We run a solar maintenance co-operative with a training workshop and plain machines, and trainees build and repair what we use.
We need a small radio-controlled solar panel cleaning crawler that brushes dry dust off modules, so that nobody has to walk on the roof.

1. Volume is 30 a year. Parts and bought work should cost no more than €600 each.
2. It works in dry weather on flat framed modules, on slopes up to 20 degrees. Summer glass reaches 60 °C.
3. It brushes a strip at least 120 mm wide at 0.15 m/s. Nothing hard may touch the glass, even as the bristles wear.
4. It crosses the 20 mm gaps between modules, but stops by itself before the outer edge of the array. It also stops if the radio link is lost.
5. It runs for at least one hour, at about 18 W, on the packs we already own: 11.1 V, 2.6 Ah, 136 x 42 x 16 mm, with XT60 plugs.
6. One person carries it up a ladder in a case, so it may be at most 280 mm wide, 330 mm long and 2 kg.
7. A safety line from the ridge hooks onto it. Take a 1 m fall as a jerk of 250 N upward, square to the glass, then 420 N straight backward.
8. It survives rough handling: 50 N by hand on the cleaning head, and a 70 N upward knock on any wheel that it stands on.
9. Trainees must be able to reach the bristles for cleaning without taking the machine apart, and make up for bristle wear with a hand tool.

The designer's answer:

**What the roof asks**

1. **Grip decides more than power.** At 1.6 kg the crawler weighs 15.7 N, of which 5.4 N pull downhill on 20 degrees. With 2.5 N on the bristles and an assumed friction of 0.39, the brush drags with 1 N, and the tracks keep 14.8 - 2.5 = 12.3 N. Brushing uphill therefore needs a tread friction of (5.4 + 1) / 12.3 = 0.52, which is nearly all that dusty glass gives. Nose down it is (5.4 - 1) / 12.3 = 0.36. The crawler works nose down and backs up its lane with the brush running, since the brush then helps it.

**Staying on the glass**

2. **Tracks, not wheels.** Two driven wheels of four would carry about half of the 12.3 N and need a friction of 1.0 uphill. Four motors would cure that, at more cost and mass. A belt drives the whole footprint from one motor a side. It also carries the 21 mm road wheels over a gap: a bare wheel sinks 7 mm into 20 mm, while a belt at 15 N under a 5 N wheel sags about 2 mm if both edges bear it. The belts are stock T5, 82 teeth and 16 mm wide, with a soft tread.

3. **Drives.** A 22-tooth pulley pays out 110 mm a turn. A 90 rpm, 12 V motor turns at 83 rpm on 11.1 V, so it gives 0.15 m/s. Its 0.4 N m at a radius of 17.5 mm is 23 N a side, against 6.4 N needed in all. Even at the 2 kg limit the need is under 8 N. The gearhead's own bush carries the pulley, so belt tension is kept near 15 N.

4. **Wheels on fixed bolts.** Road wheels and idlers are turned acetal, each on two sealed 695 bearings and an M5 bolt. A 70 N knock at the belt's centre, 13 mm from the beam, gives 910 N mm, or about 140 MPa at the thread root. Stainless bolts of class A2-70 yield at 450 MPa and take that.

5. **Edges are seen from inboard.** Eyes that look straight down would have to stand outside the tracks, where the first knock takes them. Four distance sensors lean outward instead, 58 degrees from plumb in front and 66 behind, so with the head level their spots fall about 15 and 6 mm outside the belts. When an echo is lost the crawler slows, and it brakes after 25 mm counted. That bridges a 20 mm gap. Magnet rings in the rear road wheels do the counting, so the motors need no encoders.

**A head that can't dig itself in**

6. **A hinged head on a depth screw.** A rigid head would hang the crawler on its brush at every module frame. A free head has another fault: its pivot is 74.5 mm above the glass and 72.5 mm behind the brush, so drag pulls the head down. At a friction of 0.39 it would press 1.7 times as hard as without drag, and near 1.0 it would wedge. So the hood's back rests on an M4 screw in the post and is free only to rise. Set at 1 degree below level, the bristles bend 1.3 mm.

7. **Wear and cleaning.** Turning the screw in lowers the head. Trainees will run brushes until they are worn, so after three turns the screw's tip meets the floor of its hole and the fork meets the post, at 4.4 degrees. The brush axis is then 5.4 mm lower, and the hard parts still clear flat glass by 5.2 mm. The head folds back 135 degrees, which lays the bristles open.

8. **Brush motor in line.** The roller is 57 mm across with 136 mm of bristle. Motor, coupling and bearing take the left 86 mm of the head. A belt drive above the roller would win most of that width back, but adds pulleys, a tensioner and a dust guard, and 120 mm is all that is asked. The motor gives 0.12 N m; the drag needs 1 N x 28.5 mm = 0.03 N m. The brush sweeps forward, and a strip brush behind it shuts the gap.

**A machine that hangs from a line**

9. **The line pulls on metal.** The eye sits in an aluminium angle, 15 x 15 x 3, under the front screws of both drive clamps. With 420 N in the middle of a 111 mm span, M = 420 x 111 / 4 = 11,700 N mm, about 80 MPa at the eye's hole. 6061-T6 yields at about 240 MPa, which leaves room for the skew bending of an angle.

**Thirty a year for €600**

10. **No moulds.** A €3,000 tool for one shell would add €100 to each of a year's crawlers. The large pieces are filament printed: ASA for sun, and white PETG for the 200 x 197 mm deck, which warps less at that size. Pieces with undercuts or thin walls are sintered PA12. One clamp design holds all three motors.

11. **Power and leads.** The pack lies on the deck on hook-and-loop tape. 11.1 V x 2.6 Ah = 29 Wh, or 1.6 hours at 18 W. A 10 A rocker breaks the whole battery current. The control board hangs under the deck behind a drained cover. The brush leads cross the hinge in a loop with an inline plug; the front sensors' leads cross in a second loop to two panel sockets, so the head comes off with the cover shut.

**Making**
- Filament printed: deck, beams, cover, pulleys and flanges, post, fork, hood, end plates, outrigger. Bearing seats are bored and pivot holes drilled afterwards.
- Sintered PA12: motor clamps, idler brackets, sensor bar, lead duct.
- Turned: wheels, caps, idlers, collars, spacers, pivot sleeve, brush shaft.
- Sawn and drilled: anchor angle. Laser-cut: foam seals. Ordered: circuit board.
- Bought: motors, hubs, coupling, belts, brush, strip brush, eye, bearings, sensors, switch, receiver, connectors.

**Assembly**
1. Melt in the inserts; fit the post with its depth screw.
2. Bolt on beams and road wheels; fit counters and rear sensors.
3. Fit idler brackets, clamp saddles and anchor angle, then idlers, motors and pulleys.
4. Lay on the belts, close the outer flanges, tension with the jack screws and lock.
5. Fit switch, sockets and board; tie and seal the leads; close the cover.
6. Build the head on the bench, pin it to the post and plug it in.
7. Fit the battery; set the depth screw on flat glass.

For service, the head folds back for cleaning, and a belt comes off once it is slackened and the pulley's outer flange is unscrewed.

**Check against the brief**
- Volume, 30 a year: met, with no tooling to pay back.
- Cost: not costed; the parts list must be priced before release. Printed pieces, stock belts, hobby motors and a shared clamp serve it.
- Slope: to be tested on dusty glass. Working down and backing up needs 0.36; brushing uphill needs 0.52 and isn't relied on. Parked, each gearhead must hold 0.047 N m unpowered, to be measured.
- 60 °C glass: to be tested, above all on the PETG deck and the pack, since lithium polymer is usually limited to 60 °C itself.
- Dry weather: met. Motors and plugs lie open, so rain is excluded.
- Strip: met, 136 mm. It lies 38.5 mm right of centre, so about 105 mm stays unbrushed along a border on the crawler's left, which the front spots must not cross, and about 200 mm along the top border, where it stops tail first. Whether these may stay dusty must be asked of the co-operative; if not, brush and sensors must move.
- Speed: met ahead by estimate. If the motor's curve runs straight from 90 rpm at 0.4 N m to a stall at 1 N m, both at 12 V, the real 0.056 N m leaves 115 rpm, or 0.21 m/s, even at the 9.9 V cut-off. The controller holds it to 0.15 m/s ahead and 0.08 m/s astern.
- Nothing hard on the glass: met on flat glass, not shown over a gap. At the lower stop the strip brush's holder, the lowest hard part, is 5.2 mm up; a 2 mm sag of the front wheels dips it by 2 x 146 / 80 = 3.6 mm, which leaves 1.6 mm. But the belt rises ahead of these wheels, and the near edge alone gives 5 x 10 / 15 = 3.3 mm of sag, a 6 mm dip. The sag must be worked out with the belt's stretch; above 2.8 mm the lower stop must be raised. With a stop at 8 degrees the sensor bar would be only 2 mm up and would dip by 2 x 236 / 80 = 6 mm. So the brush is renewed after three turns of the depth screw.
- Gaps and edges: to be tested. Stopping is estimated at 34 mm, with 39 mm between the front spots and the brush; the echo at these angles is unproven. The front spots draw in as the head is lowered. The front eyes sit 97 mm from the middle, which keeps their spots 3.8 mm outside the belts at the lower stop; at 92 mm the spots would begin 5 - 3.8 = 1.2 mm inside the belts' outer edges, too late to see a side edge before a belt reaches it.
- Lost link: the controller stops the drives; to be tested.
- Run time: met, 1.6 hours by capacity, on the packs named.
- Size and mass: met, 246 x 296 mm and an estimated 1.6 kg.
- Safety line: the angle holds the rearward pull; the eye under the upward jerk, the printed deck and the clamp feet are to be tested. Upward, 250 x 11 = 2,750 N mm is 430 MPa at the eye's thread root, twice the yield of soft A2: a collar preload that carries this must be worked out, or a thicker eye fitted.
- Handling: the wheel bolts hold; beams, head and hinge are to be tested.
- Bristle access and wear: met, by the folding head and the depth screw.

design.py (build123d, millimetres) builds the pieces and their assembly, and ends with product, the parts list, where each made piece names the folder of its shop programs. Its other words: bodies: what moves as one, the first standing still; joins: how the copies of a body hold; joints: a tree, each at 0 in the pose drawn; after: joints that move first; holds_by: the pair that keeps a setting, or hand, or load; lifted: off the floor for this move; flexible: thin and springy; stops: copies that meet at the end of a range; couples: gears, screws, belts and cables; rolls: how it runs on the floor; cables: drawn only; order: each copy with the way it comes from, and how far; show: about six seconds of the product at work; along: threaded on before the wire is fixed; in_place: wound, tied or threaded where it sits; yearly: how many are made in a year; spec: the ratings, loads, sizes and flows of such a product; drives: what moves each axis; tools: tool points with their payload. Part 1 of 3:

FILE: design.py
"""Tracked crawler that brushes solar panels. x to the right, y forward, z up from the glass; the origin lies under the deck's middle."""

import math

from build123d import *


LEFT, RIGHT = SIDES = (-1, 1)
UP = (Align.CENTER, Align.CENTER, Align.MIN)
DOWN = (Align.CENTER, Align.CENTER, Align.MAX)

# Holes and leads-in
M3_CLEAR, M4_CLEAR, M5_CLEAR = 3.4, 4.5, 5.3
INSERT_D, INSERT_SHORT, INSERT_LONG = 4, 4, 5  # M3 heat-set inserts
M4_INSERT_D, M4_INSERT_L = 5, 6
TAPPING_CLEAR, TAPPING_PILOT = 2.5, 1.8  # for tapping screws of 2.2
SINK_D = 6.8  # countersink for ISO 10642 M3
LEAD = 0.4
PRINT_PLAY = 0.2

# Deck
DECK_W, DECK_REAR, DECK_FRONT, DECK_T, DECK_Z, DECK_CORNER = 200, -100, 97, 4, 26, 1.5
UNDER_Z = DECK_Z - DECK_T
RIB_X, RIB_T, RIB_H, RIB_ROOT = 85, 5, 15, 3  # RIB_X: the outer face
RIB_RAKE = 3  # the front edge and the ribs' ends clear the hood at its lower stop
BOSS_D, BOSS_H = 8, 3  # above the board

# Belt: T5, 82 teeth, with a soft tread
BELT_PITCH, BELT_TEETH, BELT_W, BELT_X = 5, 82, 16, 112
BELT_LAND, BELT_TOOTH_H, BELT_BACK = 0.43, 1.2, 2.3  # pitch line over the land; tooth; back with tread
BELT_TOOTH_ROOT, BELT_TOOTH_TIP = 2.65, 1.8
SPLICE_SEAMS, SEAM_W, SEAM_H = (90, 105, 117), 0.8, 0.3  # the tread's splice, ahead of the drive pulley

# Axes of a track
DRIVE_Y, IDLER_Y, ROAD_Y = -72, 72, 40
MOTOR_RISE = 14  # a motor's axis over the foot of its clamp
DRIVE_Z = DECK_Z + MOTOR_RISE
ROAD_D, ROAD_W, ROAD_X = 21, 20, 100
ROAD_Z = ROAD_D / 2 + BELT_TOOTH_H + BELT_BACK
IDLER_D, IDLER_FLANGE_D, IDLER_FLANGE_T, IDLER_W = 32, 39, 1.5, 20

# Gear motor: 370 can with a 27 mm spur gearhead
GEARHEAD_D, GEARHEAD_L, CAN_D, CAN_L = 27, 20.5, 24.4, 30
BUSH_D, BUSH_H, FACE_HOLES = 10, 1.5, 17
SHAFT_D, SHAFT_FLAT, SHAFT_L, SHAFT_IN = 6, 5.5, 11, 6
END_CAP_D, END_CAP_T, TAG_R, TAG_L = 23, 2, 8.5, 4
MOTOR_L = GEARHEAD_L + CAN_L
MOTOR_X = 98.5  # face of a drive's gearhead

# Motor clamp
CLAMP_L, CLAMP_W, CLAMP_FOOT_T, CLAMP_R = 29, 37, 2, 15
CLAMP_BACK = GEARHEAD_L + CLAMP_L / 2  # its middle behind the gearhead's face; the gearhead's shoulder stops on it
SADDLE_H, CLAMP_GAP = 7, 1.2  # the cap stands off the saddle by more than prints, strips and can stray together (0.75)
PAD_X, PAD_W, PAD_T, PAD_SQUEEZE, PAD_ARC = 9, 4, 1.5, 0.3, 120  # two rubber strips in the cap's crown
PAD_ROOM_W, PAD_ROOM_ARC = 6, 130  # their grooves, which they fill to 77%
PAD_R = CAN_D / 2 - PAD_SQUEEZE + PAD_T
FOOT_X, FOOT_Y, FOOT_RECESS_D = 8, 15, 6.4
LUG_Y, LUG_D, LUG_Z = 16.8, 7.4, 13.6
CLAMP_X = MOTOR_X - CLAMP_BACK

# Anchor of the safety line: an aluminium angle under the front feet of both clamps, with an eye in its middle
ANGLE_L, ANGLE_W, ANGLE_T, ANGLE_GAUGE = 152, 15, 3, 9  # ANGLE_GAUGE: the holes in both legs, from the heel
ANGLE_Y = DRIVE_Y + FOOT_Y - ANGLE_GAUGE
ANGLE_HOLES = [s * CLAMP_X + i * FOOT_X for s in SIDES for i in SIDES]
EYE_THREAD, EYE_SHANK, EYE_COLLAR, EYE_BORE, EYE_D, EYE_REACH = 5, 12, (11, 3), 11, 20, 11
EYE_Z = UNDER_Z - ANGLE_GAUGE

# Drive pulley (T5, 22 teeth), hub and outer flange
PULLEY_TEETH, GROOVE_H, GROOVE_MOUTH, GROOVE_FLOOR = 22, 1.95, 3.4, 1.8
PULLEY_PITCH_R = PULLEY_TEETH * BELT_PITCH / (2 * math.pi)
PULLEY_X, PULLEY_FLANGE_D, PULLEY_FLANGE_T, PULLEY_FACE = 101.5, 42, 2, 17
PULLEY_L = PULLEY_FLANGE_T + PULLEY_FACE
HUB_AF, HUB_L, HUB_BORE_L, HUB_SCREW_Z = 14, 14, 9, 5.5  # 14 mm hexagon wheel hub
HUB_X = MOTOR_X + SHAFT_L - HUB_BORE_L  # the shaft bottoms in the hub, which then clears the motor's bush by 0.5
HEX_L, PULLEY_WEB, KEY_HOLE_D = HUB_X + HUB_L - PULLEY_X, 1.6, 2  # the pulley's socket and its floor; the way to the set screw
FLANGE_T, FLANGE_RING_D, FLANGE_RING_W = 2.4, 33, 1.2
CUP_D, CUP_BORE, CUP_FLOOR = 17, 13, 1.8
CUP_L = PULLEY_L - HEX_L - PULLEY_WEB  # the flange's cup lands on the web, so that its screw clamps both to the hub

# Axles: M5 bolts in pairs of 695 bearings
BEARING_695 = (5, 13, 4, 7.6)  # bore, outside, width, over the inner ring
BEARING_626 = (6, 19, 6, 10.2)
BEARING_W = BEARING_695[2]
SEAT_D, WEB_D = 12.92, 10  # 0.08 tight in acetal; the web between the bearings keeps the wheel on
AXLE_X, COLLAR_L, SPACER_L, SHIM_L = 99, 3, 5, 0.5  # AXLE_X: the face that carries an axle
SPACER_D, SPACER_BORE, COLLAR_D, COLLAR_T = 7.4, 5.1, 12, 1.5
INNER_BEARING_X = AXLE_X + COLLAR_L
OUTER_BEARING_X = INNER_BEARING_X + BEARING_W + SPACER_L
BOLT_X = OUTER_BEARING_X + BEARING_W + SHIM_L
WHEEL_CAP_D, WHEEL_CAP_L, WHEEL_CAP_T, WHEEL_CAP_BORE, WHEEL_CAP_HOLE = 13.02, 4, 1.2, 10.5, 4.5

# Track counters: a magnet ring in each rear road wheel, read through the beam's skin by a Hall sensor
RING_D, RING_BORE, RING_T, RING_POLES, RING_SEAT_D = 18, 14, 2, 20, 17.8  # 0.2 tight, so that the acetal still grips on hot glass
COUNTER_D, COUNTER_L, COUNTER_TAIL, COUNTER_SKIN = 4, 17.8, 4, 1
COUNTER_LUG, COUNTER_LUG_W, COUNTER_LUG_T = 7, 5.4, 2  # COUNTER_LUG: from the barrel to its screw
COUNTER_Y = (RING_D + RING_BORE) / 4 - ROAD_Y

# Wheel beam
BEAM_T, BEAM_HEAD_L, BEAM_PROUD, BEAM_WALL = AXLE_X - RIB_X, 31, 1.6, 3

# Idler bracket
BRACKET_L, BRACKET_W, BRACKET_H, BRACKET_TOP = 22, 26, 25, 3
BRACKET_BACK, BRACKET_FOOT, BRACKET_GUSSET, BRACKET_CORNER = 6, 4.5, 2.5, 3.25
NUT_AF, NUT_T, NUT_SUNK = 8, 4.7, 2.5  # the axle's nut, ISO 4032 M5, is captive in the bracket's back
KEEL_X, KEEL_W, KEEL_H, TENSION_TRAVEL = 90, 8, 8, 6  # the keel slides in a guide of the deck
GUIDE_H, JACK_Y, JACK_NOTCH = 12, 94, 7  # the guide's depth under the deck's top; the face that its jack screw bears on
JACK_Z = DECK_Z - KEEL_H / 2

# Post and fork
PIVOT_Y, PIVOT_Z = 72, 74.5
POST_W, POST_T, POST_OVER, POST_HEEL, POST_HEEL_H, POST_NECK_Z, POST_FLARE_R = 36, 10, 10, 25, 12, 44, 38
POST_SCREWS = [(x, y) for x in (-11, 11) for y in (-19, 0)]
KEY_Y, KEY_W, KEY_H = -9.5, 6, 3.6
SLEEVE_D, SLEEVE_BORE, SLEEVE_EDGE, PIVOT_BORE, M4_WASHER = 6, 4.2, 0.3, 6.1, (9, 4.3, 0.8)
CHEEK_T, CHEEK_R, FORK_L, FORK_FLOOR_T, FORK_ROOT = 5, 10, 62.5, 4, 3
FORK_GAP = POST_W + 1
FORK_W = FORK_GAP + 2 * CHEEK_T
SLEEVE_L = FORK_W + 0.6  # the bolt clamps the sleeve alone, so the hood floats however tight the nut is
FORK_SCREW_X, FORK_SCREW_Y = 8.5, 49
HOOD_DROP, HOOD_LIFT = 4.4, 135  # degrees below and above level; the open hood's weight is over dead centre from 117
STOP_RIB_Y, STOP_RIB_W, STOP_RIB_H, STOP_BAR_END = 11, 5, 9, 24  # the fork's bar, which meets the post at both ends

# Hood; heights from the brush's axis
BRUSH_Y, BRUSH_D = 144.5, 57
BRUSH_Z = BRUSH_D / 2
HOOD_X, HOOD_L, HOOD_W, HOOD_WALL, HOOD_ROOF = 26, 180, 80, 2.5, 3
REAR_SKIRT, FRONT_SKIRT = 16.5, 9  # both clear the glass at the lower stop
HOOD_TOP = PIVOT_Z - CHEEK_R - BRUSH_Z
HOOD_LEFT, HOOD_RIGHT = HOOD_X - HOOD_L / 2, HOOD_X + HOOD_L / 2
HOOD_REAR, HOOD_FRONT = BRUSH_Y - HOOD_W / 2, BRUSH_Y + HOOD_W / 2
ROOF_SCREW_IN, ROOF_SCREW_Y, WALL_SCREW_Z = 11, 27, 24.5
END_T, END_RIM, END_RIM_Z, END_ROOM_D = 4, 16, 14, 61
END_BOSS_D, END_BOSS_L, END_SEAT_D, END_RELIEF_D = 26, 9, 19.02, 15  # H7 seat
END_FLOAT = 0.6  # the right bearing slides this far in its seat: hood and shaft grow 0.45 apart over 40 K
BELL_L, BELL_FOOT_D, BELL_NECK, BELL_BORE, BELL_WINDOW = 34, 33, 12, 20, 6  # round the coupling; it carries the left bearing

# Depth screw: it stands out of the post's front, in a lock nut, and the hood's back rests on its head
HOOD_SET = 1  # degrees below level at which the hood meets it; the bristles then bend by 1.3
DEPTH_X, DEPTH_Z, DEPTH_L, DEPTH_HEAD, DEPTH_CROWN, DEPTH_PITCH, DEPTH_TURNS = 13.5, 40, 35, 2.2, 3, 0.7, 3  # ISO 7380 M4; its last turn brings the hood to HOOD_DROP
DEPTH_NUT_AF, DEPTH_NUT_T, DEPTH_NUT_Y = 7, 5, 2  # ISO 10511 M4; its face ahead of the pivot
DEPTH_RIB, DEPTH_RIB_Z = 5, 33  # inside the hood, behind the screw's head
ARCH_X, ARCH_T, ARCH_RUN_OUT = FORK_GAP / 2, 3, 10  # the arch from that rib to the roof, under the fork's right cheek; it runs out ahead of the brush's axis
SET_ANGLE = math.radians(HOOD_SET)
DEPTH_Y = PIVOT_Y + (HOOD_REAR - PIVOT_Y - (PIVOT_Z - DEPTH_Z + DEPTH_CROWN / 2) * math.sin(SET_ANGLE)) / math.cos(SET_ANGLE) - DEPTH_HEAD

# Dust lip: a strip brush inside the rear skirt, as long as the roller; it touches the glass when the hood is on its screw
LIP_L, LIP_FLANGE, LIP_CHANNEL, LIP_BRISTLES, LIP_SCREW_X, LIP_SCREW_Z = 140, (1.2, 7.2), 4, (2, 7.4), 35, 3.8  # heights from the skirt's edge
LIP_Z = BRUSH_Z - REAR_SKIRT

# Outrigger
OUTRIGGER_L, OUTRIGGER_W, OUTRIGGER_T, OUTRIGGER_TOP = 49, 44, 3, 31.5
OUTRIGGER_SCREW_Y, OUTRIGGER_SCREW_Z = 10.5, 24
BRUSH_MOTOR_X = -61
BRUSH_CLAMP_X = BRUSH_MOTOR_X - CLAMP_BACK
SHELF_SCREWS = [(FOOT_X, FOOT_Y), (-FOOT_X, -FOOT_Y)]

# Brush, shaft and coupling
COUPLING_X, COUPLING_D, COUPLING_L, COUPLING_HUB = -57, 16, 18, 7  # Oldham coupling
COUPLING_SCREWS = (COUPLING_HUB / 2, COUPLING_L - COUPLING_HUB / 2)
SPINDLE_D, SPINDLE_NOSE_D, JOURNAL_D, FLAT_DEPTH, FLAT_L = 8, 5.98, 6.006, 0.5, 6
SPINDLE_X = HOOD_LEFT + BELL_L
SPINDLE_NOSE_L = SPINDLE_X - (COUPLING_X + COUPLING_L - COUPLING_HUB)  # with its journal
BRUSH_BEARING_X = HOOD_RIGHT - END_BOSS_L
SPINDLE_L = BRUSH_BEARING_X - SPINDLE_X
BRUSH_X = SPINDLE_X + SPINDLE_L / 2
CORE_D, CORE_BORE, CORE_END = 24, 8.1, 2
TUFT_ROWS, TUFT_RINGS, TUFT_PITCH, TUFT_TWIST, TUFT_ROOT_D, TUFT_TIP_D = 10, 30, 4.4, 6, 3.4, 8.4  # even and odd rows take the rings in turn
TUFT_Z = [SPINDLE_L / 2 + (k - (TUFT_RINGS - 1) / 2) * TUFT_PITCH for k in range(TUFT_RINGS)]
SCREW_RINGS = (6, 18)  # a set screw stands in place of one tuft

# Battery and plugs
BATTERY_X, BATTERY_Y, BATTERY_L, BATTERY_W, BATTERY_H, BATTERY_R = 27, 26, 136, 42, 16, 3.5
TAPE_L, TAPE_W, TAPE_T = 100, 30, 1  # each half of the hook-and-loop tape
BATTERY_Z = DECK_Z + 2 * TAPE_T
XT60_X, XT60_Y, XT60_L, XT60_W, XT60_H, XT60_PITCH = -26, 17, 15, 15.5, 8, 7.2
XT60_Z = BATTERY_Z + BATTERY_H + XT60_H / 2
BALANCE_AT, BALANCE_SIZE = (-54, 4), (12.4, 7.5, 4)  # JST XH, 4 poles
INLINE_AT, INLINE_L, INLINE_W, INLINE_H, INLINE_PITCH = (-87, 77, 51), 38, 7, 4.4, 2.5  # JST RCY
RECEIVER_AT, RECEIVER_SIZE = (-42, -13), (20, 13, 5)
WRAP_X, WRAP_Y, WRAP_BORE, WRAP_T, WRAP_L = 11, -18, 12, 1, 12
WRAP_Z = DECK_Z + WRAP_T + WRAP_BORE / 2

# Under the deck
MOTOR_WAY, POWER_WAY = CABLE_WAYS = [(-20, -28), (30, -38)]
WAY_D, WAY_EDGE = 12, 0.6  # an XT30 plug passes
MOTOR_BUNDLE, POWER_BUNDLE = 6, (5.7, 2.7)
SEAL_D, SEAL_GRIP, SEAL_SLIT = 14, 1.2, 0.15  # free sizes; between hole and leads the foam is squeezed 25 to 40%
MOTOR_OPENING, POWER_OPENING = (MOTOR_BUNDLE - SEAL_GRIP,) * 2, tuple(size - SEAL_GRIP for size in POWER_BUNDLE)
ANCHOR_Y, ANCHOR_L, ANCHOR_H, ANCHOR_BAR, TIE_W, TIE_T = -23, 8, 5.8, 2.4, 2.5, 1
SWITCH_AT, SWITCH_RIM, SWITCH_CUT, SWITCH_PANEL = (36, 56), (21, 15, 2), (19.4, 13), 2
SWITCH_DEPTH, SWITCH_TAB_L, SWITCH_TAB_W, SWITCH_TABS, SWITCH_TILT = 12.5, 4, 4.8, (0, 7), 10
COVER_W, COVER_REAR, COVER_FRONT, COVER_WALL, COVER_FLOOR, COVER_SEAT = 124, -50, 67, 2, 1.6, 3.6
COVER_IN = COVER_WALL + PRINT_PLAY + BOSS_D / 2
COVER_SCREWS = [(s * (COVER_W / 2 - COVER_IN), y) for s in SIDES for y in (COVER_REAR + COVER_IN, COVER_FRONT - COVER_IN)]
NOTCH_W, NOTCH_H, NOTCH_Y = 10, 9, -34
BOARD_Y, BOARD_L, BOARD_W, BOARD_T, BOARD_HOLE = 22, 104, 48, 1.6, 3.2
BOARD_Z = UNDER_Z - BOSS_H  # the board hangs with its parts downward
BOARD_SCREWS = [(s * 46, y) for s in SIDES for y in (-7, 7)]

# Edge sensors. Each leans outward, so that its whole spot lies outside its track; the rear ones also look a little astern.
SENSOR_L, SENSOR_W, SENSOR_T, SENSOR_CHIP, SENSOR_LEDGE = 16, 10, 1.2, (2.8, 4.8, 1), 0.8
SENSOR_HOLE, SENSOR_PADS, SENSOR_PITCH = -5.5, -11, 2  # from the eye
BAR_T, BAR_H, BAR_WALL, BAR_FOOT, BAR_SCREW_X, BAR_SCREW_Z, BAR_ROOM_L, BAR_WAY_H = 11.5, 14.5, 1.6, 5, 45, 10, 72, 3.6  # on the hood's front
BAR_Z = BRUSH_Z - FRONT_SKIRT
FRONT_EYE, FRONT_TILT = (97, HOOD_FRONT + BAR_T - SENSOR_W / 2, 31), 58  # the place on the seat; degrees from plumb
REAR_EYE, REAR_TILT, REAR_YAW = (94, -85, 19.7), 66, 10
POD_L, POD_AHEAD, POD_DEPTH = 11.5, 9, 12  # what carries a rear sensor; its pads lie free ahead of it

# Ways and ties of the leads
POWER_D, WIRE_D, THIN_D, CORE_WIRE_D, AERIAL_D = 2.6, 1.6, 1.2, 1, 1  # 1.5 mm2; AWG 22, the most that XH and RCY contacts take; AWG 26; AWG 28; coax
RIBBON_W = 6 * CORE_WIRE_D  # the front sensors' six cores
WINDOW_W, WINDOW_H, WINDOW_Y = 11, 6, -69  # in the ribs and the hood's back: a plug of 7.7 x 4.6 passes with its lead on
DUCT_W, DUCT_H, DUCT_WALL, DUCT_CORNER, DUCT_TONGUE, DUCT_NOTCH = 7, 1.6, 1, 5, 3, 10  # the duct shuts the cores off from the brush
DUCT_BOX, DUCT_EAR, DUCT_EAR_T = (16.4, 8, 6.5), 7, 1.2  # room round the tie and the window; ears under the fork's nuts
TIE_ROOM = (TIE_T + 0.6, TIE_W + 1)
HINGE_TIE = (RIBBON_W, 1.8, CORE_WIRE_D)  # width of the leads, thickness of the bar that they are tied to, their height
DECK_TIE, OUTRIGGER_TIE = (2 * WIRE_D, DECK_T, WIRE_D), (2 * WIRE_D, OUTRIGGER_T, WIRE_D)
ROOF_TIE_Y, DECK_TIE_AT, OUTRIGGER_TIE_AT = 112, (-69, -14), (-94, 49)
SLACK_AT, SLACK_R = (-84, 8, 36), 8  # the brush leads' loop over the deck, 10 clear of the left belt

# The front sensors part from the chassis at two panel sockets in the deck, ahead of the post
HINGE_SOCKETS, HINGE_CUT, HINGE_RIM = [(s * 5.5, 85) for s in SIDES], (8.6, 5.8), (10, 7.5, 1.2)
HINGE_ABOVE, HINGE_BELOW, HINGE_NOSE, HINGE_GRIP = 4, 8, (6.4, 3.3, 4.5), (7.7, 4.6, 5)

# Side-entry sockets: width, depth, height, poles, pitch, pins behind the mouth, hole, plug's length outside
XH2 = (7.4, 11.5, 6.1, 2, 2.5, 9.2, 1.0, 2)  # JST XH
PH3 = (7.9, 7.6, 4.8, 3, 2.0, 6.25, 0.75, 2)  # JST PH, for the 3.3 V sensors
ZH3 = (7.5, 6, 3.7, 3, 1.5, 5.65, 0, 2)  # JST ZH, surface-mounted, for the 5 V receiver: a PH plug is too high to enter it
XT30 = (10.2, 14.5, 5.2, 2, 5.0, 13.1, 1.8, 8)  # Amass XT30PW
# Each socket's x on the robot, and the board's edge that it faces (-1 rear, 1 front)
POWER_SOCKET, SWITCH_SOCKET = XT30_SOCKETS = [(30, -1), (13, 1)]
BRUSH_SOCKET, LEFT_SOCKET, RIGHT_SOCKET = XH_SOCKETS = [(-25, -1), (-7, -1), (11, -1)]
FRONT_SOCKETS, REAR_SOCKETS, RECEIVER_SOCKET = [(-9, 1), (0, 1)], [(s * 45, -1) for s in SIDES], (-34.5, -1)
COUNTER_SOCKETS = [(-16, -1), (2, -1)]
PH_SOCKETS = [*FRONT_SOCKETS, *REAR_SOCKETS, *COUNTER_SOCKETS]


# ---------------------------------------------------------------- seats that several pieces share

def sin(degrees):
    return math.sin(math.radians(degrees))


def cos(degrees):
    return math.cos(math.radians(degrees))


def gaze(side, tilt, yaw=0):
    """The way that a sensor looks: so far outward from plumb, and so far astern."""
    return side * sin(tilt) * cos(yaw), -sin(tilt) * sin(yaw), -cos(tilt)


def bar_face(z):
    """The x at which the face round a front sensor's seat reaches that height."""
    return FRONT_EYE[0] + (SENSOR_LEDGE + (z - FRONT_EYE[2]) * cos(FRONT_TILT)) / sin(FRONT_TILT)


GAZES = [*[gaze(s, FRONT_TILT) for s in SIDES], *[gaze(s, REAR_TILT, REAR_YAW) for s in SIDES]]
FRONT_SEATS = [Plane((s * FRONT_EYE[0], *FRONT_EYE[1:]), (s * cos(FRONT_TILT), 0, sin(FRONT_TILT)), way).location for s, way in zip(SIDES, GAZES[:2])]
REAR_SEATS = [Plane((s * REAR_EYE[0], *REAR_EYE[1:]), (-s * sin(REAR_YAW), -cos(REAR_YAW), 0), way).location for s, way in zip(SIDES, GAZES[2:])]

# A tie's z points into what it is tied to, and its leads run along its y
ON_ROOF = Location((0, ROOF_TIE_Y, BRUSH_Z + HOOD_TOP - HOOD_ROOF))
ON_DECK = Plane((*DECK_TIE_AT, DECK_Z), (0, -1, 0), (0, 0, -1)).location
ON_OUTRIGGER = Plane((OUTRIGGER_TIE_AT[0], BRUSH_Y - OUTRIGGER_W / 2, OUTRIGGER_TIE_AT[1]), (0, 0, -1), (0, 1, 0)).location


def sensor_seat(length):
    """To be cut away: the groove that clocks a sensor, and its screw's pilot."""
    with BuildPart() as seat:
        with Locations((SENSOR_HOLE, 0, 0)):
            Box(length, SENSOR_W + 2 * PRINT_PLAY, SENSOR_W, align=UP)
            Cylinder(TAPPING_PILOT / 2, 6.5, align=DOWN)
    return seat.part


def tie_way(width, bar, _):
    """To be cut away: the channel in which a tie goes round its bar."""
    with BuildPart() as way:
        Box(width + 2 * TIE_ROOM[0], TIE_ROOM[1], bar + TIE_ROOM[0], align=UP)
        Box(width, TIE_ROOM[1], bar, align=UP, mode=Mode.SUBTRACT)
    return way.part


# ---------------------------------------------------------------- chassis

def sensor_pods():
    """The two blocks between rib and deck that carry the rear sensors, in the robot's frame."""
    with BuildPart() as pods:
        with Locations(*[place * Pos(POD_L / 2 - POD_AHEAD, 0, 0) for place in REAR_SEATS]):
            Box(POD_L, SENSOR_W, POD_DEPTH, align=DOWN)
        split(bisect_by=Plane.XY.offset(DECK_Z - 1), keep=Keep.BOTTOM)
    return pods.part


def make_deck():
    """Origin on the top face, midway between the road wheels."""
    pods, seat, way, down = sensor_pods(), sensor_seat(SENSOR_L + 1), tie_way(*DECK_TIE), Pos(0, 0, -DECK_Z)
    with BuildPart() as deck:
        with BuildSketch(Plane.XZ.offset(-DECK_FRONT)) as section:
            with Locations((0, -DECK_T / 2)):
                Rectangle(DECK_W, DECK_T)
            with Locations(*[(s * (RIB_X - RIB_T / 2), -DECK_T - RIB_H / 2) for s in SIDES]):
                Rectangle(RIB_T, RIB_H)
            fillet([v for v in section.vertices() if abs(v.Y + DECK_T) < 0.01 and abs(v.X) < RIB_X - 1], RIB_ROOT)
        extrude(amount=DECK_FRONT - DECK_REAR)
        fillet([e for e in deck.edges().filter_by(Axis.Z) if abs(e.center().X) > RIB_X + 1], DECK_CORNER)
        chamfer(deck.faces().sort_by(Axis.Z)[-1].edges(), LEAD)
        with BuildSketch(Plane.YZ):
            Polygon((DECK_FRONT, -2 * LEAD), (DECK_FRONT - RIB_RAKE, -DECK_T - RIB_H), (DECK_FRONT, -DECK_T - RIB_H), align=None)
        extrude(amount=DECK_W / 2, both=True, mode=Mode.SUBTRACT)

        # Guides of the idler brackets: a groove for the keel, a slot for the lock screw, and the jack screw's hole
        with Locations(*[(s * (RIB_X + BEAM_T / 2), JACK_Y, -DECK_T) for s in SIDES]):
            Box(BEAM_T, JACK_Y - ROAD_Y - BEAM_HEAD_L / 2 - PRINT_PLAY, GUIDE_H - DECK_T, align=(Align.CENTER, Align.MAX, Align.MAX))
        with Locations(*[(s * KEEL_X, IDLER_Y, 0) for s in SIDES]):
            with Locations((0, (BRACKET_W + TENSION_TRAVEL) / 2, 0)):
                Box(KEEL_W + 2 * PRINT_PLAY, BRACKET_W + TENSION_TRAVEL + 1, KEEL_H, align=(Align.CENTER, Align.MAX, Align.MAX), mode=Mode.SUBTRACT)
            with Locations((0, JACK_Y - IDLER_Y, JACK_Z - DECK_Z)):
                Cylinder(M3_CLEAR / 2, JACK_Y - IDLER_Y, rotation=(90, 0, 0), mode=Mode.SUBTRACT)
                Box(JACK_NOTCH, JACK_NOTCH, 2 * DECK_T, align=(Align.CENTER, Align.MIN, Align.CENTER), mode=Mode.SUBTRACT)
        with BuildSketch():
            with Locations(*[(s * KEEL_X, IDLER_Y) for s in SIDES]):
                SlotCenterToCenter(TENSION_TRAVEL, M4_CLEAR, rotation=90)
        extrude(amount=-GUIDE_H, mode=Mode.SUBTRACT)

        # The rear sensors' seats, and the windows by which their plugs pass the ribs
        with Locations(down):
            add(pods)
        with Locations(*[down * place for place in REAR_SEATS]):
            add(seat, mode=Mode.SUBTRACT)
        with BuildSketch(Plane.YZ):
            with Locations((WINDOW_Y, ROAD_Z - DECK_Z)):
                RectangleRounded(WINDOW_W, WINDOW_H, 1)
            with Locations((COUNTER_Y, ROAD_Z - DECK_Z)):  # a track counter and its screw
                Circle(COUNTER_D / 2 + PRINT_PLAY)
            with Locations((COUNTER_Y + COUNTER_LUG, ROAD_Z - DECK_Z)):
                Circle(TAPPING_PILOT / 2)
        extrude(amount=RIB_X, both=True, mode=Mode.SUBTRACT)

        board = [(x, BOARD_Y + y) for x, y in BOARD_SCREWS]
        for spots, height, depth in ((board, BOSS_H, INSERT_SHORT + 1.4), (COVER_SCREWS, RIB_H - COVER_SEAT, INSERT_LONG + 1.4)):
            with Locations(*[(x, y, -DECK_T - height) for x, y in spots]):
                Cylinder(BOSS_D / 2, height, align=UP)
                Cylinder(INSERT_D / 2, depth, align=UP, mode=Mode.SUBTRACT)

        with Locations((POWER_WAY[0], ANCHOR_Y, -DECK_T - ANCHOR_H)):  # anchor for the battery leads' tie
            Box(POWER_BUNDLE[0], ANCHOR_L, ANCHOR_H, align=UP)
            with Locations((0, 0, ANCHOR_BAR)):
                Box(POWER_BUNDLE[0], TIE_W + 1, TIE_T + 1, align=UP, mode=Mode.SUBTRACT)
        with Locations(down * ON_DECK):
            add(way, mode=Mode.SUBTRACT)

        with BuildSketch():
            with Locations(*[(s * (RIB_X + DECK_W / 2), y) for s in SIDES for y in (-ROAD_Y, ROAD_Y)]):
                Rectangle(DECK_W, BEAM_HEAD_L + 2 * PRINT_PLAY)  # notches that locate the wheel beams
            with Locations(*[(s * CLAMP_X, DRIVE_Y) for s in SIDES]):
                with GridLocations(2 * FOOT_X, 2 * FOOT_Y, 2, 2):
                    Circle(M3_CLEAR / 2)
            with Locations(*HINGE_SOCKETS):
                Rectangle(*HINGE_CUT)
            with Locations(*[(x, PIVOT_Y + y) for x, y in POST_SCREWS]):
                Circle(M3_CLEAR / 2)
            with Locations((0, PIVOT_Y + KEY_Y)):
                Rectangle(POST_W + 2 * PRINT_PLAY, KEY_W + 2 * PRINT_PLAY)
            with Locations(*CABLE_WAYS):
                Circle(WAY_D / 2)
            with Locations(SWITCH_AT):
                Rectangle(*SWITCH_CUT)
        extrude(amount=-DECK_T, mode=Mode.SUBTRACT)
        chamfer([e for e in deck.edges().filter_by(GeomType.CIRCLE) if round(2 * e.radius, 2) == WAY_D], WAY_EDGE)  # no sharp edge meets a lead
        with Locations((*SWITCH_AT, -SWITCH_PANEL)):  # thinned for the switch's catches
            Box(SWITCH_CUT[0] + 4, SWITCH_CUT[1] + 2, DECK_T, align=DOWN, mode=Mode.SUBTRACT)
        with Locations(*[(x, y, -SWITCH_PANEL) for x, y in HINGE_SOCKETS]):  # and for the sockets'
            Box(HINGE_CUT[0], HINGE_CUT[1] + 2.4, DECK_T, align=DOWN, mode=Mode.SUBTRACT)
        with Locations(*[(s * RIB_X, y, ROAD_Z - DECK_Z) for s in SIDES for y in (-ROAD_Y, ROAD_Y)]):
            Cylinder(M5_CLEAR / 2, 3 * RIB_T, rotation=(0, 90, 0), mode=Mode.SUBTRACT)
    return deck.part


def make_wheel_beam():
    """Origin on the face that lies on the rib, midway between the axles."""
    low = UNDER_Z - RIB_H - ROAD_Z
    with BuildPart() as beam:
        with BuildSketch(Plane.YZ) as side:
            with Locations((0, low + RIB_H / 2)):
                Rectangle(2 * ROAD_Y, RIB_H)
            with Locations((-ROAD_Y, low), (ROAD_Y, low)):
                Rectangle(BEAM_HEAD_L, RIB_H + DECK_T + BEAM_PROUD, align=(Align.CENTER, Align.MIN))
            chamfer(side.vertices().group_by(Axis.Y)[0], 4)
            chamfer(side.vertices().group_by(Axis.Y)[-1], 0.8)
            with Locations((-ROAD_Y, 0), (ROAD_Y, 0)):
                Circle(M5_CLEAR / 2, mode=Mode.SUBTRACT)
        extrude(amount=BEAM_T)
        with BuildSketch(Plane.YZ):  # pocket
            with Locations((0, low + RIB_H / 2)):
                RectangleRounded(2 * ROAD_Y - BEAM_HEAD_L + 4 * BEAM_WALL, RIB_H - 2 * BEAM_WALL, 2)
        extrude(amount=BEAM_T - BEAM_WALL, mode=Mode.SUBTRACT)
        with BuildSketch(Plane.YZ):  # blind holes for the track counter, one for either side of the robot
            with GridLocations(-2 * COUNTER_Y, 0, 2, 1):
                Circle(COUNTER_D / 2 + PRINT_PLAY)
        extrude(amount=BEAM_T - COUNTER_SKIN, mode=Mode.SUBTRACT)
    return beam.part


def make_belly_cover():
    """Origin on the underside, below the deck's middle."""
    length, middle = COVER_FRONT - COVER_REAR, (COVER_FRONT + COVER_REAR) / 2
    with BuildPart() as cover:
        with BuildSketch():
            with Locations((0, middle)):
                RectangleRounded(COVER_W, length, COVER_IN)
        extrude(amount=RIB_H)
        chamfer(cover.faces().sort_by(Axis.Z)[0].edges(), 0.8)
        with BuildSketch(Plane.XY.offset(COVER_FLOOR)):
            with Locations((0, middle)):
                RectangleRounded(COVER_W - 2 * COVER_WALL, length - 2 * COVER_WALL, COVER_IN - COVER_WALL)
        extrude(amount=RIB_H, mode=Mode.SUBTRACT)
        with Locations(*[(x, y, COVER_FLOOR) for x, y in COVER_SCREWS]):
            Cylinder(BOSS_D / 2 + 1, COVER_SEAT - COVER_FLOOR, align=UP)
        with Locations(*[Location((x, y, 0), (180, 0, 0)) for x, y in COVER_SCREWS]):
            CounterSinkHole(M3_CLEAR / 2, SINK_D / 2, COVER_SEAT, 90)
        with Locations(Location((0, COVER_FRONT, RIB_H)), *[Location((s * COVER_W / 2, NOTCH_Y, RIB_H), (0, 0, 90)) for s in SIDES]):
            Box(NOTCH_W, 3 * COVER_WALL, NOTCH_H, align=DOWN, mode=Mode.SUBTRACT)  # the sensors' leads are laid in from above
        with BuildSketch():  # drains
            with Locations((0, middle)):
                with GridLocations(COVER_W / 2, length - 4 * COVER_IN, 2, 2):
                    SlotOverall(14, 2)
        extrude(amount=COVER_FLOOR, mode=Mode.SUBTRACT)
    return cover.part


def make_anchor_bar():
    """Stock angle."""
    with BuildPart() as bar:
        with BuildSketch(Plane.YZ):
            Rectangle(ANGLE_W, ANGLE_T, align=(Align.MIN, Align.MIN))
            Rectangle(ANGLE_T, ANGLE_W, align=(Align.MIN, Align.MIN))
        extrude(amount=ANGLE_L / 2, both=True)
        with Locations(*[(x, ANGLE_GAUGE, ANGLE_T) for x in ANGLE_HOLES]):
            Hole(M3_CLEAR / 2, ANGLE_T)
        with Locations(Location((0, 0, ANGLE_GAUGE), (90, 0, 0))):
            Hole(M5_CLEAR / 2, ANGLE_T)
    return bar.part


def make_line_eye():
    """Origin in the face of its collar, the shank toward -z."""
    with BuildPart() as eye:
        Cylinder(EYE_THREAD / 2, EYE_SHANK, align=DOWN)
        chamfer(eye.edges().group_by(Axis.Z)[0], LEAD)
        Cylinder(EYE_COLLAR[0] / 2, EYE_COLLAR[1], align=UP)
        with Locations((0, 0, EYE_REACH)):
            Torus((EYE_D + EYE_BORE) / 4, (EYE_D - EYE_BORE) / 4, rotation=(90, 0, 0))
    return eye.part


# ---------------------------------------------------------------- motor clamp

def make_clamp_saddle():
    """Origin under the foot; the motor lies along x."""
    with BuildPart() as saddle:
        with BuildSketch():
            RectangleRounded(CLAMP_L, CLAMP_W, 1.5)
        extrude(amount=CLAMP_FOOT_T)
        with BuildSketch():
            Rectangle(CLAMP_L, 2 * CLAMP_R)
            with GridLocations(0, 2 * LUG_Y, 1, 2):
                Circle(LUG_D / 2)
            with GridLocations(2 * FOOT_X, 2 * FOOT_Y, 2, 2):
                Circle(FOOT_RECESS_D / 2, mode=Mode.SUBTRACT)
        extrude(amount=SADDLE_H)
        with Locations((0, 0, MOTOR_RISE)):
            Cylinder(CAN_D / 2, CLAMP_L, rotation=(0, 90, 0), mode=Mode.SUBTRACT)
        with GridLocations(2 * FOOT_X, 2 * FOOT_Y, 2, 2):
            Hole(M3_CLEAR / 2)
        with GridLocations(0, 2 * LUG_Y, 1, 2):
            Hole(INSERT_D / 2)
    return saddle.part


def make_clamp_pad(width=PAD_W, arc=PAD_ARC):
    """At its free thickness, over the can."""
    with BuildPart() as pad:
        with BuildSketch(Plane.YZ):
            half = math.tan(math.radians(arc / 2)) * PAD_R
            with Locations((0, MOTOR_RISE)):
                Circle(PAD_R)
                Circle(PAD_R - PAD_T, mode=Mode.SUBTRACT)
            Polygon((0, MOTOR_RISE), (half, MOTOR_RISE + PAD_R), (-half, MOTOR_RISE + PAD_R), align=None, mode=Mode.INTERSECT)
        extrude(amount=width / 2, both=True)
    return pad.part


def make_clamp_cap():
    """Same origin as the saddle, on which it never lands: its screws draw its bore down onto the can, which squeezes the two pads by a fifth.
    At 0.2 N m each they press with 660 N; crept to half of that, bare nylon on steel (0.25) still holds 2 N m and 165 N, against the motor's 1 N m."""
    low, bore, groove = SADDLE_H + CLAMP_GAP, CAN_D, make_clamp_pad(PAD_ROOM_W, PAD_ROOM_ARC)
    with BuildPart() as cap:
        with BuildSketch(Plane.YZ) as arch:
            with Locations((0, MOTOR_RISE)):
                Circle(CLAMP_R)
                Rectangle(2 * CLAMP_R, MOTOR_RISE, align=(Align.CENTER, Align.MAX))
                Circle(bore / 2, mode=Mode.SUBTRACT)
                Rectangle(bore, CLAMP_R, align=(Align.CENTER, Align.MAX), mode=Mode.SUBTRACT)
            Rectangle(CLAMP_W, 2 * low, mode=Mode.SUBTRACT)
            chamfer([v for v in arch.vertices().group_by(Axis.Y)[0] if abs(v.X) < CLAMP_R - 1], LEAD)
        extrude(amount=CLAMP_L / 2, both=True)
        with GridLocations(2 * PAD_X, 0, 2, 1):
            add(groove, mode=Mode.SUBTRACT)
        with Locations(*[(0, s * LUG_Y, low) for s in SIDES]):
            Cylinder(LUG_D / 2, LUG_Z - low, align=UP)
            Cylinder(M3_CLEAR / 2, LUG_Z, align=UP, mode=Mode.SUBTRACT)
        with Locations(*[(0, s * LUG_Y, LUG_Z) for s in SIDES]):
            Cylinder(3, CLAMP_R, align=UP, mode=Mode.SUBTRACT)  # room for the screws' heads
        with Locations(*[(x, s * CLAMP_R, SADDLE_H) for x in (-FOOT_X, FOOT_X) for s in SIDES]):
            Cylinder(FOOT_RECESS_D / 2, 2.2, rotation=(90, 0, 0), mode=Mode.SUBTRACT)  # arches over the foot screws
    return cap.part


# ---------------------------------------------------------------- track

def make_drive_hub():
    """Along z from the motor's side; the set screw enters from +x."""
    with BuildPart() as hub:
        with BuildSketch():
            RegularPolygon(HUB_AF / 2, 6, major_radius=False, rotation=30)
        extrude(amount=HUB_L)
        chamfer(hub.faces().sort_by(Axis.Z)[-1].edges(), 2 * LEAD)
        with BuildSketch(Plane.XZ):
            r = SHAFT_D / 2 + 0.01
            Polygon((0, 0), (r + LEAD, 0), (r, LEAD), (r, HUB_BORE_L), (1.5, HUB_BORE_L), (1.5, HUB_L), (0, HUB_L), align=None)
        revolve(axis=Axis.Z, mode=Mode.SUBTRACT)  # shaft bore, then M3
        with Locations(Location((0, 0, HUB_SCREW_Z), (0, 90, 0))):
            Cylinder(1.5, HUB_AF, align=UP, mode=Mode.SUBTRACT)  # M3
    return hub.part


def make_drive_pulley():
    """Along z from the inner flange."""
    tip = PULLEY_PITCH_R - BELT_LAND
    with BuildPart() as pulley:
        with BuildSketch(Plane.XZ):
            r = PULLEY_FLANGE_D / 2
            Polygon((0, 0), (r - LEAD, 0), (r, LEAD), (r, PULLEY_FLANGE_T - 0.6), (r - 2, PULLEY_FLANGE_T), (0, PULLEY_FLANGE_T), align=None)
        revolve(axis=Axis.Z)
        with BuildSketch(Plane.XY.offset(PULLEY_FLANGE_T)):
            Circle(tip)
            with PolarLocations(tip, PULLEY_TEETH):  # T5 grooves
                Polygon((-GROOVE_H, -GROOVE_FLOOR / 2), (0, -GROOVE_MOUTH / 2), (0, GROOVE_MOUTH / 2), (-GROOVE_H, GROOVE_FLOOR / 2), align=None, mode=Mode.SUBTRACT)
        extrude(amount=PULLEY_FACE)
        with BuildSketch():
            RegularPolygon((HUB_AF + PRINT_PLAY) / 2, 6, major_radius=False, rotation=30)
        extrude(amount=HEX_L, mode=Mode.SUBTRACT)
        Hole(M3_CLEAR / 2)
        with Locations(Location((0, 0, HUB_X + HUB_SCREW_Z - PULLEY_X), (0, 90, 0))):
            Cylinder(KEY_HOLE_D / 2, tip, align=UP, mode=Mode.SUBTRACT)  # a key reaches the set screw with the belt on
        with Locations((0, 0, PULLEY_L)):
            Cylinder(CUP_D / 2 + PRINT_PLAY, CUP_L, align=DOWN, mode=Mode.SUBTRACT)
            Cone(CUP_D / 2 + PRINT_PLAY, CUP_D / 2 + PRINT_PLAY + LEAD, LEAD, align=DOWN, mode=Mode.SUBTRACT)
    return pulley.part


def make_pulley_flange():
    """Along z from the face that lies on the pulley."""
    r, ring, floor = PULLEY_FLANGE_D / 2, FLANGE_RING_D / 2, CUP_FLOOR - CUP_L
    with BuildPart() as flange:
        with BuildSketch(Plane.XZ):
            Polygon((M3_CLEAR / 2, -CUP_L), (CUP_D / 2 - LEAD, -CUP_L), (CUP_D / 2, LEAD - CUP_L), (CUP_D / 2, 0), (r - 2, 0), (r, 0.6), (r, FLANGE_T - LEAD),
                    (r - LEAD, FLANGE_T), (CUP_BORE / 2 + LEAD, FLANGE_T), (CUP_BORE / 2, FLANGE_T - LEAD), (CUP_BORE / 2, floor), (M3_CLEAR / 2, floor), align=None)
            Polygon((ring - FLANGE_RING_W, FLANGE_T), (ring, FLANGE_T - FLANGE_RING_W), (ring + FLANGE_RING_W, FLANGE_T), align=None, mode=Mode.SUBTRACT)
        revolve(axis=Axis.Z)
    return flange.part


def wheel_bore(length, web):
    """Half section of two bearing seats with their leads-in, and the shoulder between them that starts at web."""
    r, mouth = SEAT_D / 2, web - BEARING_W
    return [(r + LEAD, length), (r, length - LEAD), (r, web + SPACER_L), (WEB_D / 2, web + SPACER_L), (WEB_D / 2, web), (r, web), (r, mouth + LEAD), (r + LEAD, mouth)]


def make_road_wheel():
    """Along z from the inner face. All four have the seat for a magnet ring."""
    r, seat = ROAD_D / 2, RING_SEAT_D / 2
    with BuildPart() as wheel:
        with BuildSketch(Plane.XZ):
            Polygon((r - LEAD, 0), (r, LEAD), (r, ROAD_W - LEAD), (r - LEAD, ROAD_W), *wheel_bore(ROAD_W, INNER_BEARING_X + BEARING_W - ROAD_X),
                    (seat, RING_T), (seat, LEAD), (seat + LEAD, 0), align=None)
        revolve(axis=Axis.Z)
    return wheel.part


def make_idler():
    """Along z from the inner face."""
    r, rim, t = IDLER_D / 2, IDLER_FLANGE_D / 2, IDLER_FLANGE_T
    with BuildPart() as idler:
        with BuildSketch(Plane.XZ):
            Polygon((rim - LEAD, 0), (rim, LEAD), (rim, t), (r, t), (r, IDLER_W - t), (rim, IDLER_W - t), (rim, IDLER_W - LEAD), (rim - LEAD, IDLER_W),
                    *wheel_bore(IDLER_W, BEARING_W), align=None)
        revolve(axis=Axis.Z)
    return idler.part


def make_wheel_cap():
    """Along z, its outer face at z = 0. The skirt is knurled; the lip stops in the wheel's lead-in."""
    lip = SEAT_D / 2 + LEAD - WHEEL_CAP_D / 2
    with BuildPart() as cap:
        Cylinder(WHEEL_CAP_D / 2, WHEEL_CAP_L, align=DOWN)
        chamfer(cap.edges().group_by(Axis.Z)[0], LEAD)
        Cone(WHEEL_CAP_D / 2, WHEEL_CAP_D / 2 + lip, lip, align=DOWN)
        with Locations((0, 0, -WHEEL_CAP_T)):
            Cylinder(WHEEL_CAP_BORE / 2, WHEEL_CAP_L, align=DOWN, mode=Mode.SUBTRACT)
        Hole(WHEEL_CAP_HOLE / 2)
    return cap.part


def tube(outside, bore, length, edge=0):
    with BuildPart() as part:
        Cylinder(outside / 2, length, align=UP)
        if edge:
            chamfer(part.edges().filter_by(GeomType.CIRCLE), edge)
        Hole(bore / 2)
    return part.part


def make_axle_collar():
    """Stands the inner bearing off the beam or bracket."""
    with BuildPart() as collar:
        Cylinder(COLLAR_D / 2, COLLAR_T, align=UP)
        Cylinder(SPACER_D / 2, COLLAR_L, align=UP)
        Hole(SPACER_BORE / 2)
    return collar.part


def make_axle_spacer():
    """Between the inner rings."""
    return tube(SPACER_D, SPACER_BORE, SPACER_L)


def make_axle_shim():
    """Keeps the bolt's head off the bearing's seal."""
    return tube(7, 5, SHIM_L)


def make_idler_bracket():
    """Origin on the deck, in the middle of the face that carries the axle. It is alike at both ends, and serves either side."""
    keel = KEEL_X - AXLE_X
    with BuildPart() as bracket:
        with BuildSketch(Plane.XZ):
            Polygon((0, 0), (0, BRACKET_H), (-BRACKET_TOP, BRACKET_H), (-BRACKET_L, BRACKET_FOOT), (-BRACKET_L, 0), align=None)
        extrude(amount=BRACKET_W / 2, both=True)
        with BuildSketch(Plane.XY.offset(BRACKET_FOOT)):
            with Locations((-BRACKET_BACK - BRACKET_L, 0)):
                RectangleRounded(2 * BRACKET_L, BRACKET_W - 2 * BRACKET_GUSSET, BRACKET_CORNER)
        extrude(amount=BRACKET_H, mode=Mode.SUBTRACT)
        with BuildSketch(Plane.XZ) as section:  # keel, bored for the jack screw's insert
            with Locations((keel, 0)):
                Rectangle(KEEL_W, KEEL_H - PRINT_PLAY, align=(Align.CENTER, Align.MAX))
            chamfer(section.vertices().group_by(Axis.Y)[0], LEAD)
            with Locations((keel, JACK_Z - DECK_Z)):
                Circle(INSERT_D / 2, mode=Mode.SUBTRACT)
        extrude(amount=BRACKET_W / 2, both=True)
        with Locations((keel, 0, BRACKET_FOOT)):
            CounterBoreHole(M4_CLEAR / 2, M4_INSERT_D / 2, M4_INSERT_L, BRACKET_FOOT + KEEL_H)  # lock screw
        with BuildSketch(Plane.YZ.offset(-BRACKET_BACK)):
            with Locations((0, MOTOR_RISE)):
                RegularPolygon(NUT_AF / 2 + PRINT_PLAY, 6, major_radius=False)
        extrude(amount=NUT_SUNK, mode=Mode.SUBTRACT)
        with Locations((0, 0, MOTOR_RISE)):
            Cylinder(M5_CLEAR / 2, 2 * BRACKET_BACK, rotation=(0, 90, 0), mode=Mode.SUBTRACT)
    return bracket.part

def belt_path():
    """The pitch line, as one entry a wheel: centre, radius, the angles at which the belt arrives and leaves, and the straight run after it."""
    over = BELT_TOOTH_H + BELT_LAND
    wheels = [(DRIVE_Y, DRIVE_Z, PULLEY_PITCH_R), (-ROAD_Y, ROAD_Z, ROAD_D / 2 + over), (ROAD_Y, ROAD_Z, ROAD_D / 2 + over), (IDLER_Y, DRIVE_Z, IDLER_D / 2 + over)]
    runs = []
    for (y0, z0, r0), (y1, z1, r1) in zip(wheels, wheels[1:] + wheels[:1]):
        span = math.hypot(y1 - y0, z1 - z0)
        runs.append((math.atan2(z1 - z0, y1 - y0) - math.acos((r0 - r1) / span), math.sqrt(span ** 2 - (r0 - r1) ** 2)))
    return [(y, z, r, runs[k - 1][0], runs[k - 1][0] + (runs[k][0] - runs[k - 1][0]) % math.tau, runs[k][1]) for k, (y, z, r) in enumerate(wheels)]


def on_belt(path, along, out):
    """The point that lies so far along the pitch line from the top of the drive pulley, and so far outside it."""
    along %= sum(r * (b - a) + run for _, _, r, a, b, run in path)
    for y, z, r, a, b, run in path:
        if along <= r * (b - a) + run:
            angle = min(a + along / r, b)
            straight = along - r * (angle - a)
            return y + (r + out) * math.cos(angle) - straight * math.sin(angle), z + (r + out) * math.sin(angle) + straight * math.cos(angle)
        along -= r * (b - a) + run


def make_belt():
    """In place round its four wheels, centred on x = 0."""
    path, back = belt_path(), BELT_BACK - BELT_LAND
    step = sum(r * (b - a) + run for _, _, r, a, b, run in path) / BELT_TEETH
    tooth = [(-BELT_TOOTH_ROOT / 2, 0), (-BELT_TOOTH_TIP / 2, BELT_TOOTH_H), (BELT_TOOTH_TIP / 2, BELT_TOOTH_H), (BELT_TOOTH_ROOT / 2, 0)]
    arcs = [[(y + (r + back) * math.cos(t), z + (r + back) * math.sin(t)) for t in (a, (a + b) / 2, b)] for y, z, r, a, b, _ in path]
    with BuildPart() as belt:
        with BuildSketch(Plane.YZ):
            with BuildLine():
                for k, arc in enumerate(arcs):
                    Line(arcs[k - 1][2], arc[0])
                    ThreePointArc(*arc)
            make_face()
            Polygon(*[on_belt(path, k * step + u, -BELT_LAND - h) for k in range(BELT_TEETH) for u, h in tooth], align=None, mode=Mode.SUBTRACT)
            for seam in SPLICE_SEAMS:
                Polygon(*[on_belt(path, u - seam, back + h) for u, h in ((0, -SEAM_H), (-SEAM_W, SEAM_H), (SEAM_W, SEAM_H))], align=None, mode=Mode.SUBTRACT)
        extrude(amount=BELT_W / 2, both=True)
    return belt.part


# ---------------------------------------------------------------- hinge and hood

def make_post():
    """Origin on the deck, under the pivot. Ahead of its crest the head slopes down to the knuckle; the open fork's bar lies flat on that slope."""
    rise, half, slope = PIVOT_Z - DECK_Z, POST_T / 2, math.radians(180 - HOOD_LIFT)
    knee = half * math.tan(math.pi / 4 - slope / 2)
    with BuildPart() as post:
        with BuildSketch(Plane.YZ) as side:
            with BuildLine():
                Polyline((-POST_HEEL, POST_HEEL_H), (-POST_HEEL, 0), (half, 0), (half, rise + knee), (half - (POST_OVER - knee) / math.tan(slope), rise + POST_OVER),
                         (-half, rise + POST_OVER), (-half, POST_NECK_Z))
                RadiusArc((-half, POST_NECK_Z), (-POST_HEEL, POST_HEEL_H), POST_FLARE_R)
            make_face()
            fillet(side.vertices().group_by(Axis.X)[-1].sort_by(Axis.Y)[-1], half)
            fillet(side.vertices().group_by(Axis.Y)[-1].sort_by(Axis.X)[0], 1.5)
            with Locations((KEY_Y, -KEY_H / 2)):
                Rectangle(KEY_W, KEY_H)
            chamfer(side.vertices().group_by(Axis.Y)[0], 0.6)
            with Locations((0, rise)):
                Circle(PIVOT_BORE / 2, mode=Mode.SUBTRACT)
        extrude(amount=POST_W / 2, both=True)
        chamfer([e for e in post.edges().filter_by(GeomType.CIRCLE) if abs(e.radius - PIVOT_BORE / 2) < 0.01], LEAD)
        with Locations(*POST_SCREWS):
            Cylinder(INSERT_D / 2, INSERT_LONG + 2.5, align=UP, mode=Mode.SUBTRACT)
        # The depth screw's blind hole, on whose floor its tip stops, and the slot that takes its nut from the right
        with Locations(Location((DEPTH_X, half, DEPTH_Z - DECK_Z), (-90, 0, 0))):
            Hole(M4_CLEAR / 2, PIVOT_Y + half - DEPTH_Y + DEPTH_L + DEPTH_TURNS * DEPTH_PITCH)
        with BuildSketch(Plane.XZ.offset(-DEPTH_NUT_Y - PRINT_PLAY)):
            with Locations((DEPTH_X, DEPTH_Z - DECK_Z)):
                RegularPolygon((DEPTH_NUT_AF + PRINT_PLAY) / 2, 6, major_radius=False)
                Rectangle(POST_W / 2, DEPTH_NUT_AF + PRINT_PLAY, align=(Align.MIN, Align.CENTER))
        extrude(amount=DEPTH_NUT_T + PRINT_PLAY, mode=Mode.SUBTRACT)
    return post.part


def make_pivot_sleeve():
    return tube(SLEEVE_D, SLEEVE_BORE, SLEEVE_L, SLEEVE_EDGE)


def make_fork():
    """Origin in the middle of the pivot. The bar's raked back meets the post at the lower stop, and its step at the upper one."""
    floor_from, step, drop, rib = HOOD_REAR - PIVOT_Y, POST_T / 2, math.radians(HOOD_DROP), STOP_RIB_H - CHEEK_R
    back = [((POST_T / 2 + depth * math.sin(drop)) / math.cos(drop), -depth) for depth in (step, CHEEK_R)]
    with BuildPart() as fork:
        with BuildSketch(Plane.YZ):
            Circle(CHEEK_R)
            Rectangle(FORK_L, 2 * CHEEK_R, align=(Align.MIN, Align.CENTER))
            Circle(PIVOT_BORE / 2, mode=Mode.SUBTRACT)
        extrude(amount=FORK_W / 2, both=True)
        with BuildSketch(Plane.XZ.offset(-floor_from)) as channel:
            with Locations((0, FORK_FLOOR_T)):
                Rectangle(FORK_GAP, 2 * CHEEK_R)
            fillet(channel.vertices().group_by(Axis.Y)[0], FORK_ROOT)
        extrude(amount=-FORK_L, mode=Mode.SUBTRACT)
        with BuildSketch(Plane.YZ):
            with Locations((floor_from, 0)):
                Rectangle(floor_from + 2 * CHEEK_R, 3 * CHEEK_R, align=(Align.MAX, Align.CENTER))
            Polygon(*back, (STOP_BAR_END, -CHEEK_R), (STOP_BAR_END, -step), (STOP_RIB_Y + STOP_RIB_W, rib), (STOP_RIB_Y, rib), (STOP_RIB_Y, -step), align=None, mode=Mode.SUBTRACT)
        extrude(amount=FORK_GAP / 2, both=True, mode=Mode.SUBTRACT)
        with Locations(*[(s * FORK_SCREW_X, FORK_SCREW_Y, -CHEEK_R) for s in SIDES]):
            Cylinder(M3_CLEAR / 2, FORK_FLOOR_T, align=UP, mode=Mode.SUBTRACT)
    return fork.part


def make_hood():
    """Origin on the brush's axis, midway between the ends; open below."""
    ends, ceiling, way = [s * (HOOD_L / 2 - ROOF_SCREW_IN) for s in SIDES], HOOD_TOP - HOOD_ROOF, tie_way(*HINGE_TIE)
    with BuildPart() as hood:
        with BuildSketch(Plane.YZ) as section:
            with Locations((0, -REAR_SKIRT)):
                Rectangle(HOOD_W, HOOD_TOP + REAR_SKIRT, align=(Align.CENTER, Align.MIN))
                Rectangle(HOOD_W - 2 * HOOD_WALL, HOOD_TOP + REAR_SKIRT - HOOD_ROOF, align=(Align.CENTER, Align.MIN), mode=Mode.SUBTRACT)
                Rectangle(HOOD_W, REAR_SKIRT - FRONT_SKIRT, align=(Align.MIN, Align.MIN), mode=Mode.SUBTRACT)
            chamfer(section.vertices().group_by(Axis.Y)[-1], 0.8)
        extrude(amount=HOOD_L / 2, both=True)
        with Locations(*[(x, s * ROOF_SCREW_Y, HOOD_TOP) for x in ends for s in SIDES]):
            CounterSinkHole(M3_CLEAR / 2, SINK_D / 2, HOOD_ROOF, 90)
        with Locations(*[(s * FORK_SCREW_X - HOOD_X, PIVOT_Y + FORK_SCREW_Y - BRUSH_Y, HOOD_TOP) for s in SIDES]):
            Hole(M3_CLEAR / 2, HOOD_ROOF)
        with Locations(*[(x, 0, WALL_SCREW_Z) for x in ends]):
            Cylinder(TAPPING_CLEAR / 2, HOOD_W, rotation=(90, 0, 0), mode=Mode.SUBTRACT)
        with Locations(*[(s * BAR_SCREW_X - HOOD_X, HOOD_W / 2, BAR_SCREW_Z - FRONT_SKIRT) for s in SIDES]):  # for the sensor bar
            Cylinder(M3_CLEAR / 2, 2 * HOOD_WALL, rotation=(90, 0, 0), mode=Mode.SUBTRACT)
        with Locations(*[(BRUSH_X + s * LIP_SCREW_X - HOOD_X, -HOOD_W / 2, LIP_SCREW_Z - REAR_SKIRT) for s in SIDES]):  # for the dust lip
            Cylinder(M3_CLEAR / 2, 2 * HOOD_WALL, rotation=(90, 0, 0), mode=Mode.SUBTRACT)
        with Locations((-HOOD_X, -HOOD_W / 2, ceiling)):  # the sensors' plugs pass the back, and their leads are laid into a notch of the front
            Box(WINDOW_W, 2 * HOOD_WALL, WINDOW_H, align=DOWN, mode=Mode.SUBTRACT)
        with Locations((-HOOD_X, HOOD_W / 2, -FRONT_SKIRT)):
            Box(DUCT_W + 2 * (DUCT_WALL + PRINT_PLAY), 2 * HOOD_WALL, DUCT_NOTCH, align=UP, mode=Mode.SUBTRACT)
        with BuildSketch(Plane.YZ.offset(DEPTH_X - DEPTH_RIB / 2 - HOOD_X)):  # rib behind the depth screw
            back, foot = HOOD_WALL - HOOD_W / 2, DEPTH_RIB_Z - BRUSH_Z
            Polygon((back, foot), (back + DEPTH_RIB, foot + DEPTH_RIB), (back + DEPTH_RIB, ceiling - DEPTH_RIB), (back, ceiling), align=None)
        extrude(amount=ARCH_X + ARCH_T - DEPTH_X + DEPTH_RIB / 2)
        with BuildSketch(Plane.YZ.offset(ARCH_X - HOOD_X)):  # it arches over the brush, and leaves room for a socket on the fork's nut
            Polygon((back, foot + DEPTH_RIB), (0, foot + DEPTH_RIB), (0, END_ROOM_D / 2), (ARCH_RUN_OUT, ceiling), (back, ceiling), align=None)
            Circle(END_ROOM_D / 2, mode=Mode.SUBTRACT)
        extrude(amount=ARCH_T)
        with Locations(Pos(-HOOD_X, -BRUSH_Y, -BRUSH_Z) * ON_ROOF):
            add(way, mode=Mode.SUBTRACT)
    return hood.part


def duct_side(depth, foot, reach):
    """Side view of the duct, so deep under the roof and behind the front wall, down to foot."""
    front, ceiling = HOOD_W / 2 - HOOD_WALL, HOOD_TOP - HOOD_ROOF
    return [(PRINT_PLAY - front, ceiling), (PRINT_PLAY - front, ceiling - depth), (front - depth - reach, ceiling - depth), (front - depth, ceiling - depth - reach),
            (front - depth, foot), (front, foot), (front, ceiling)]
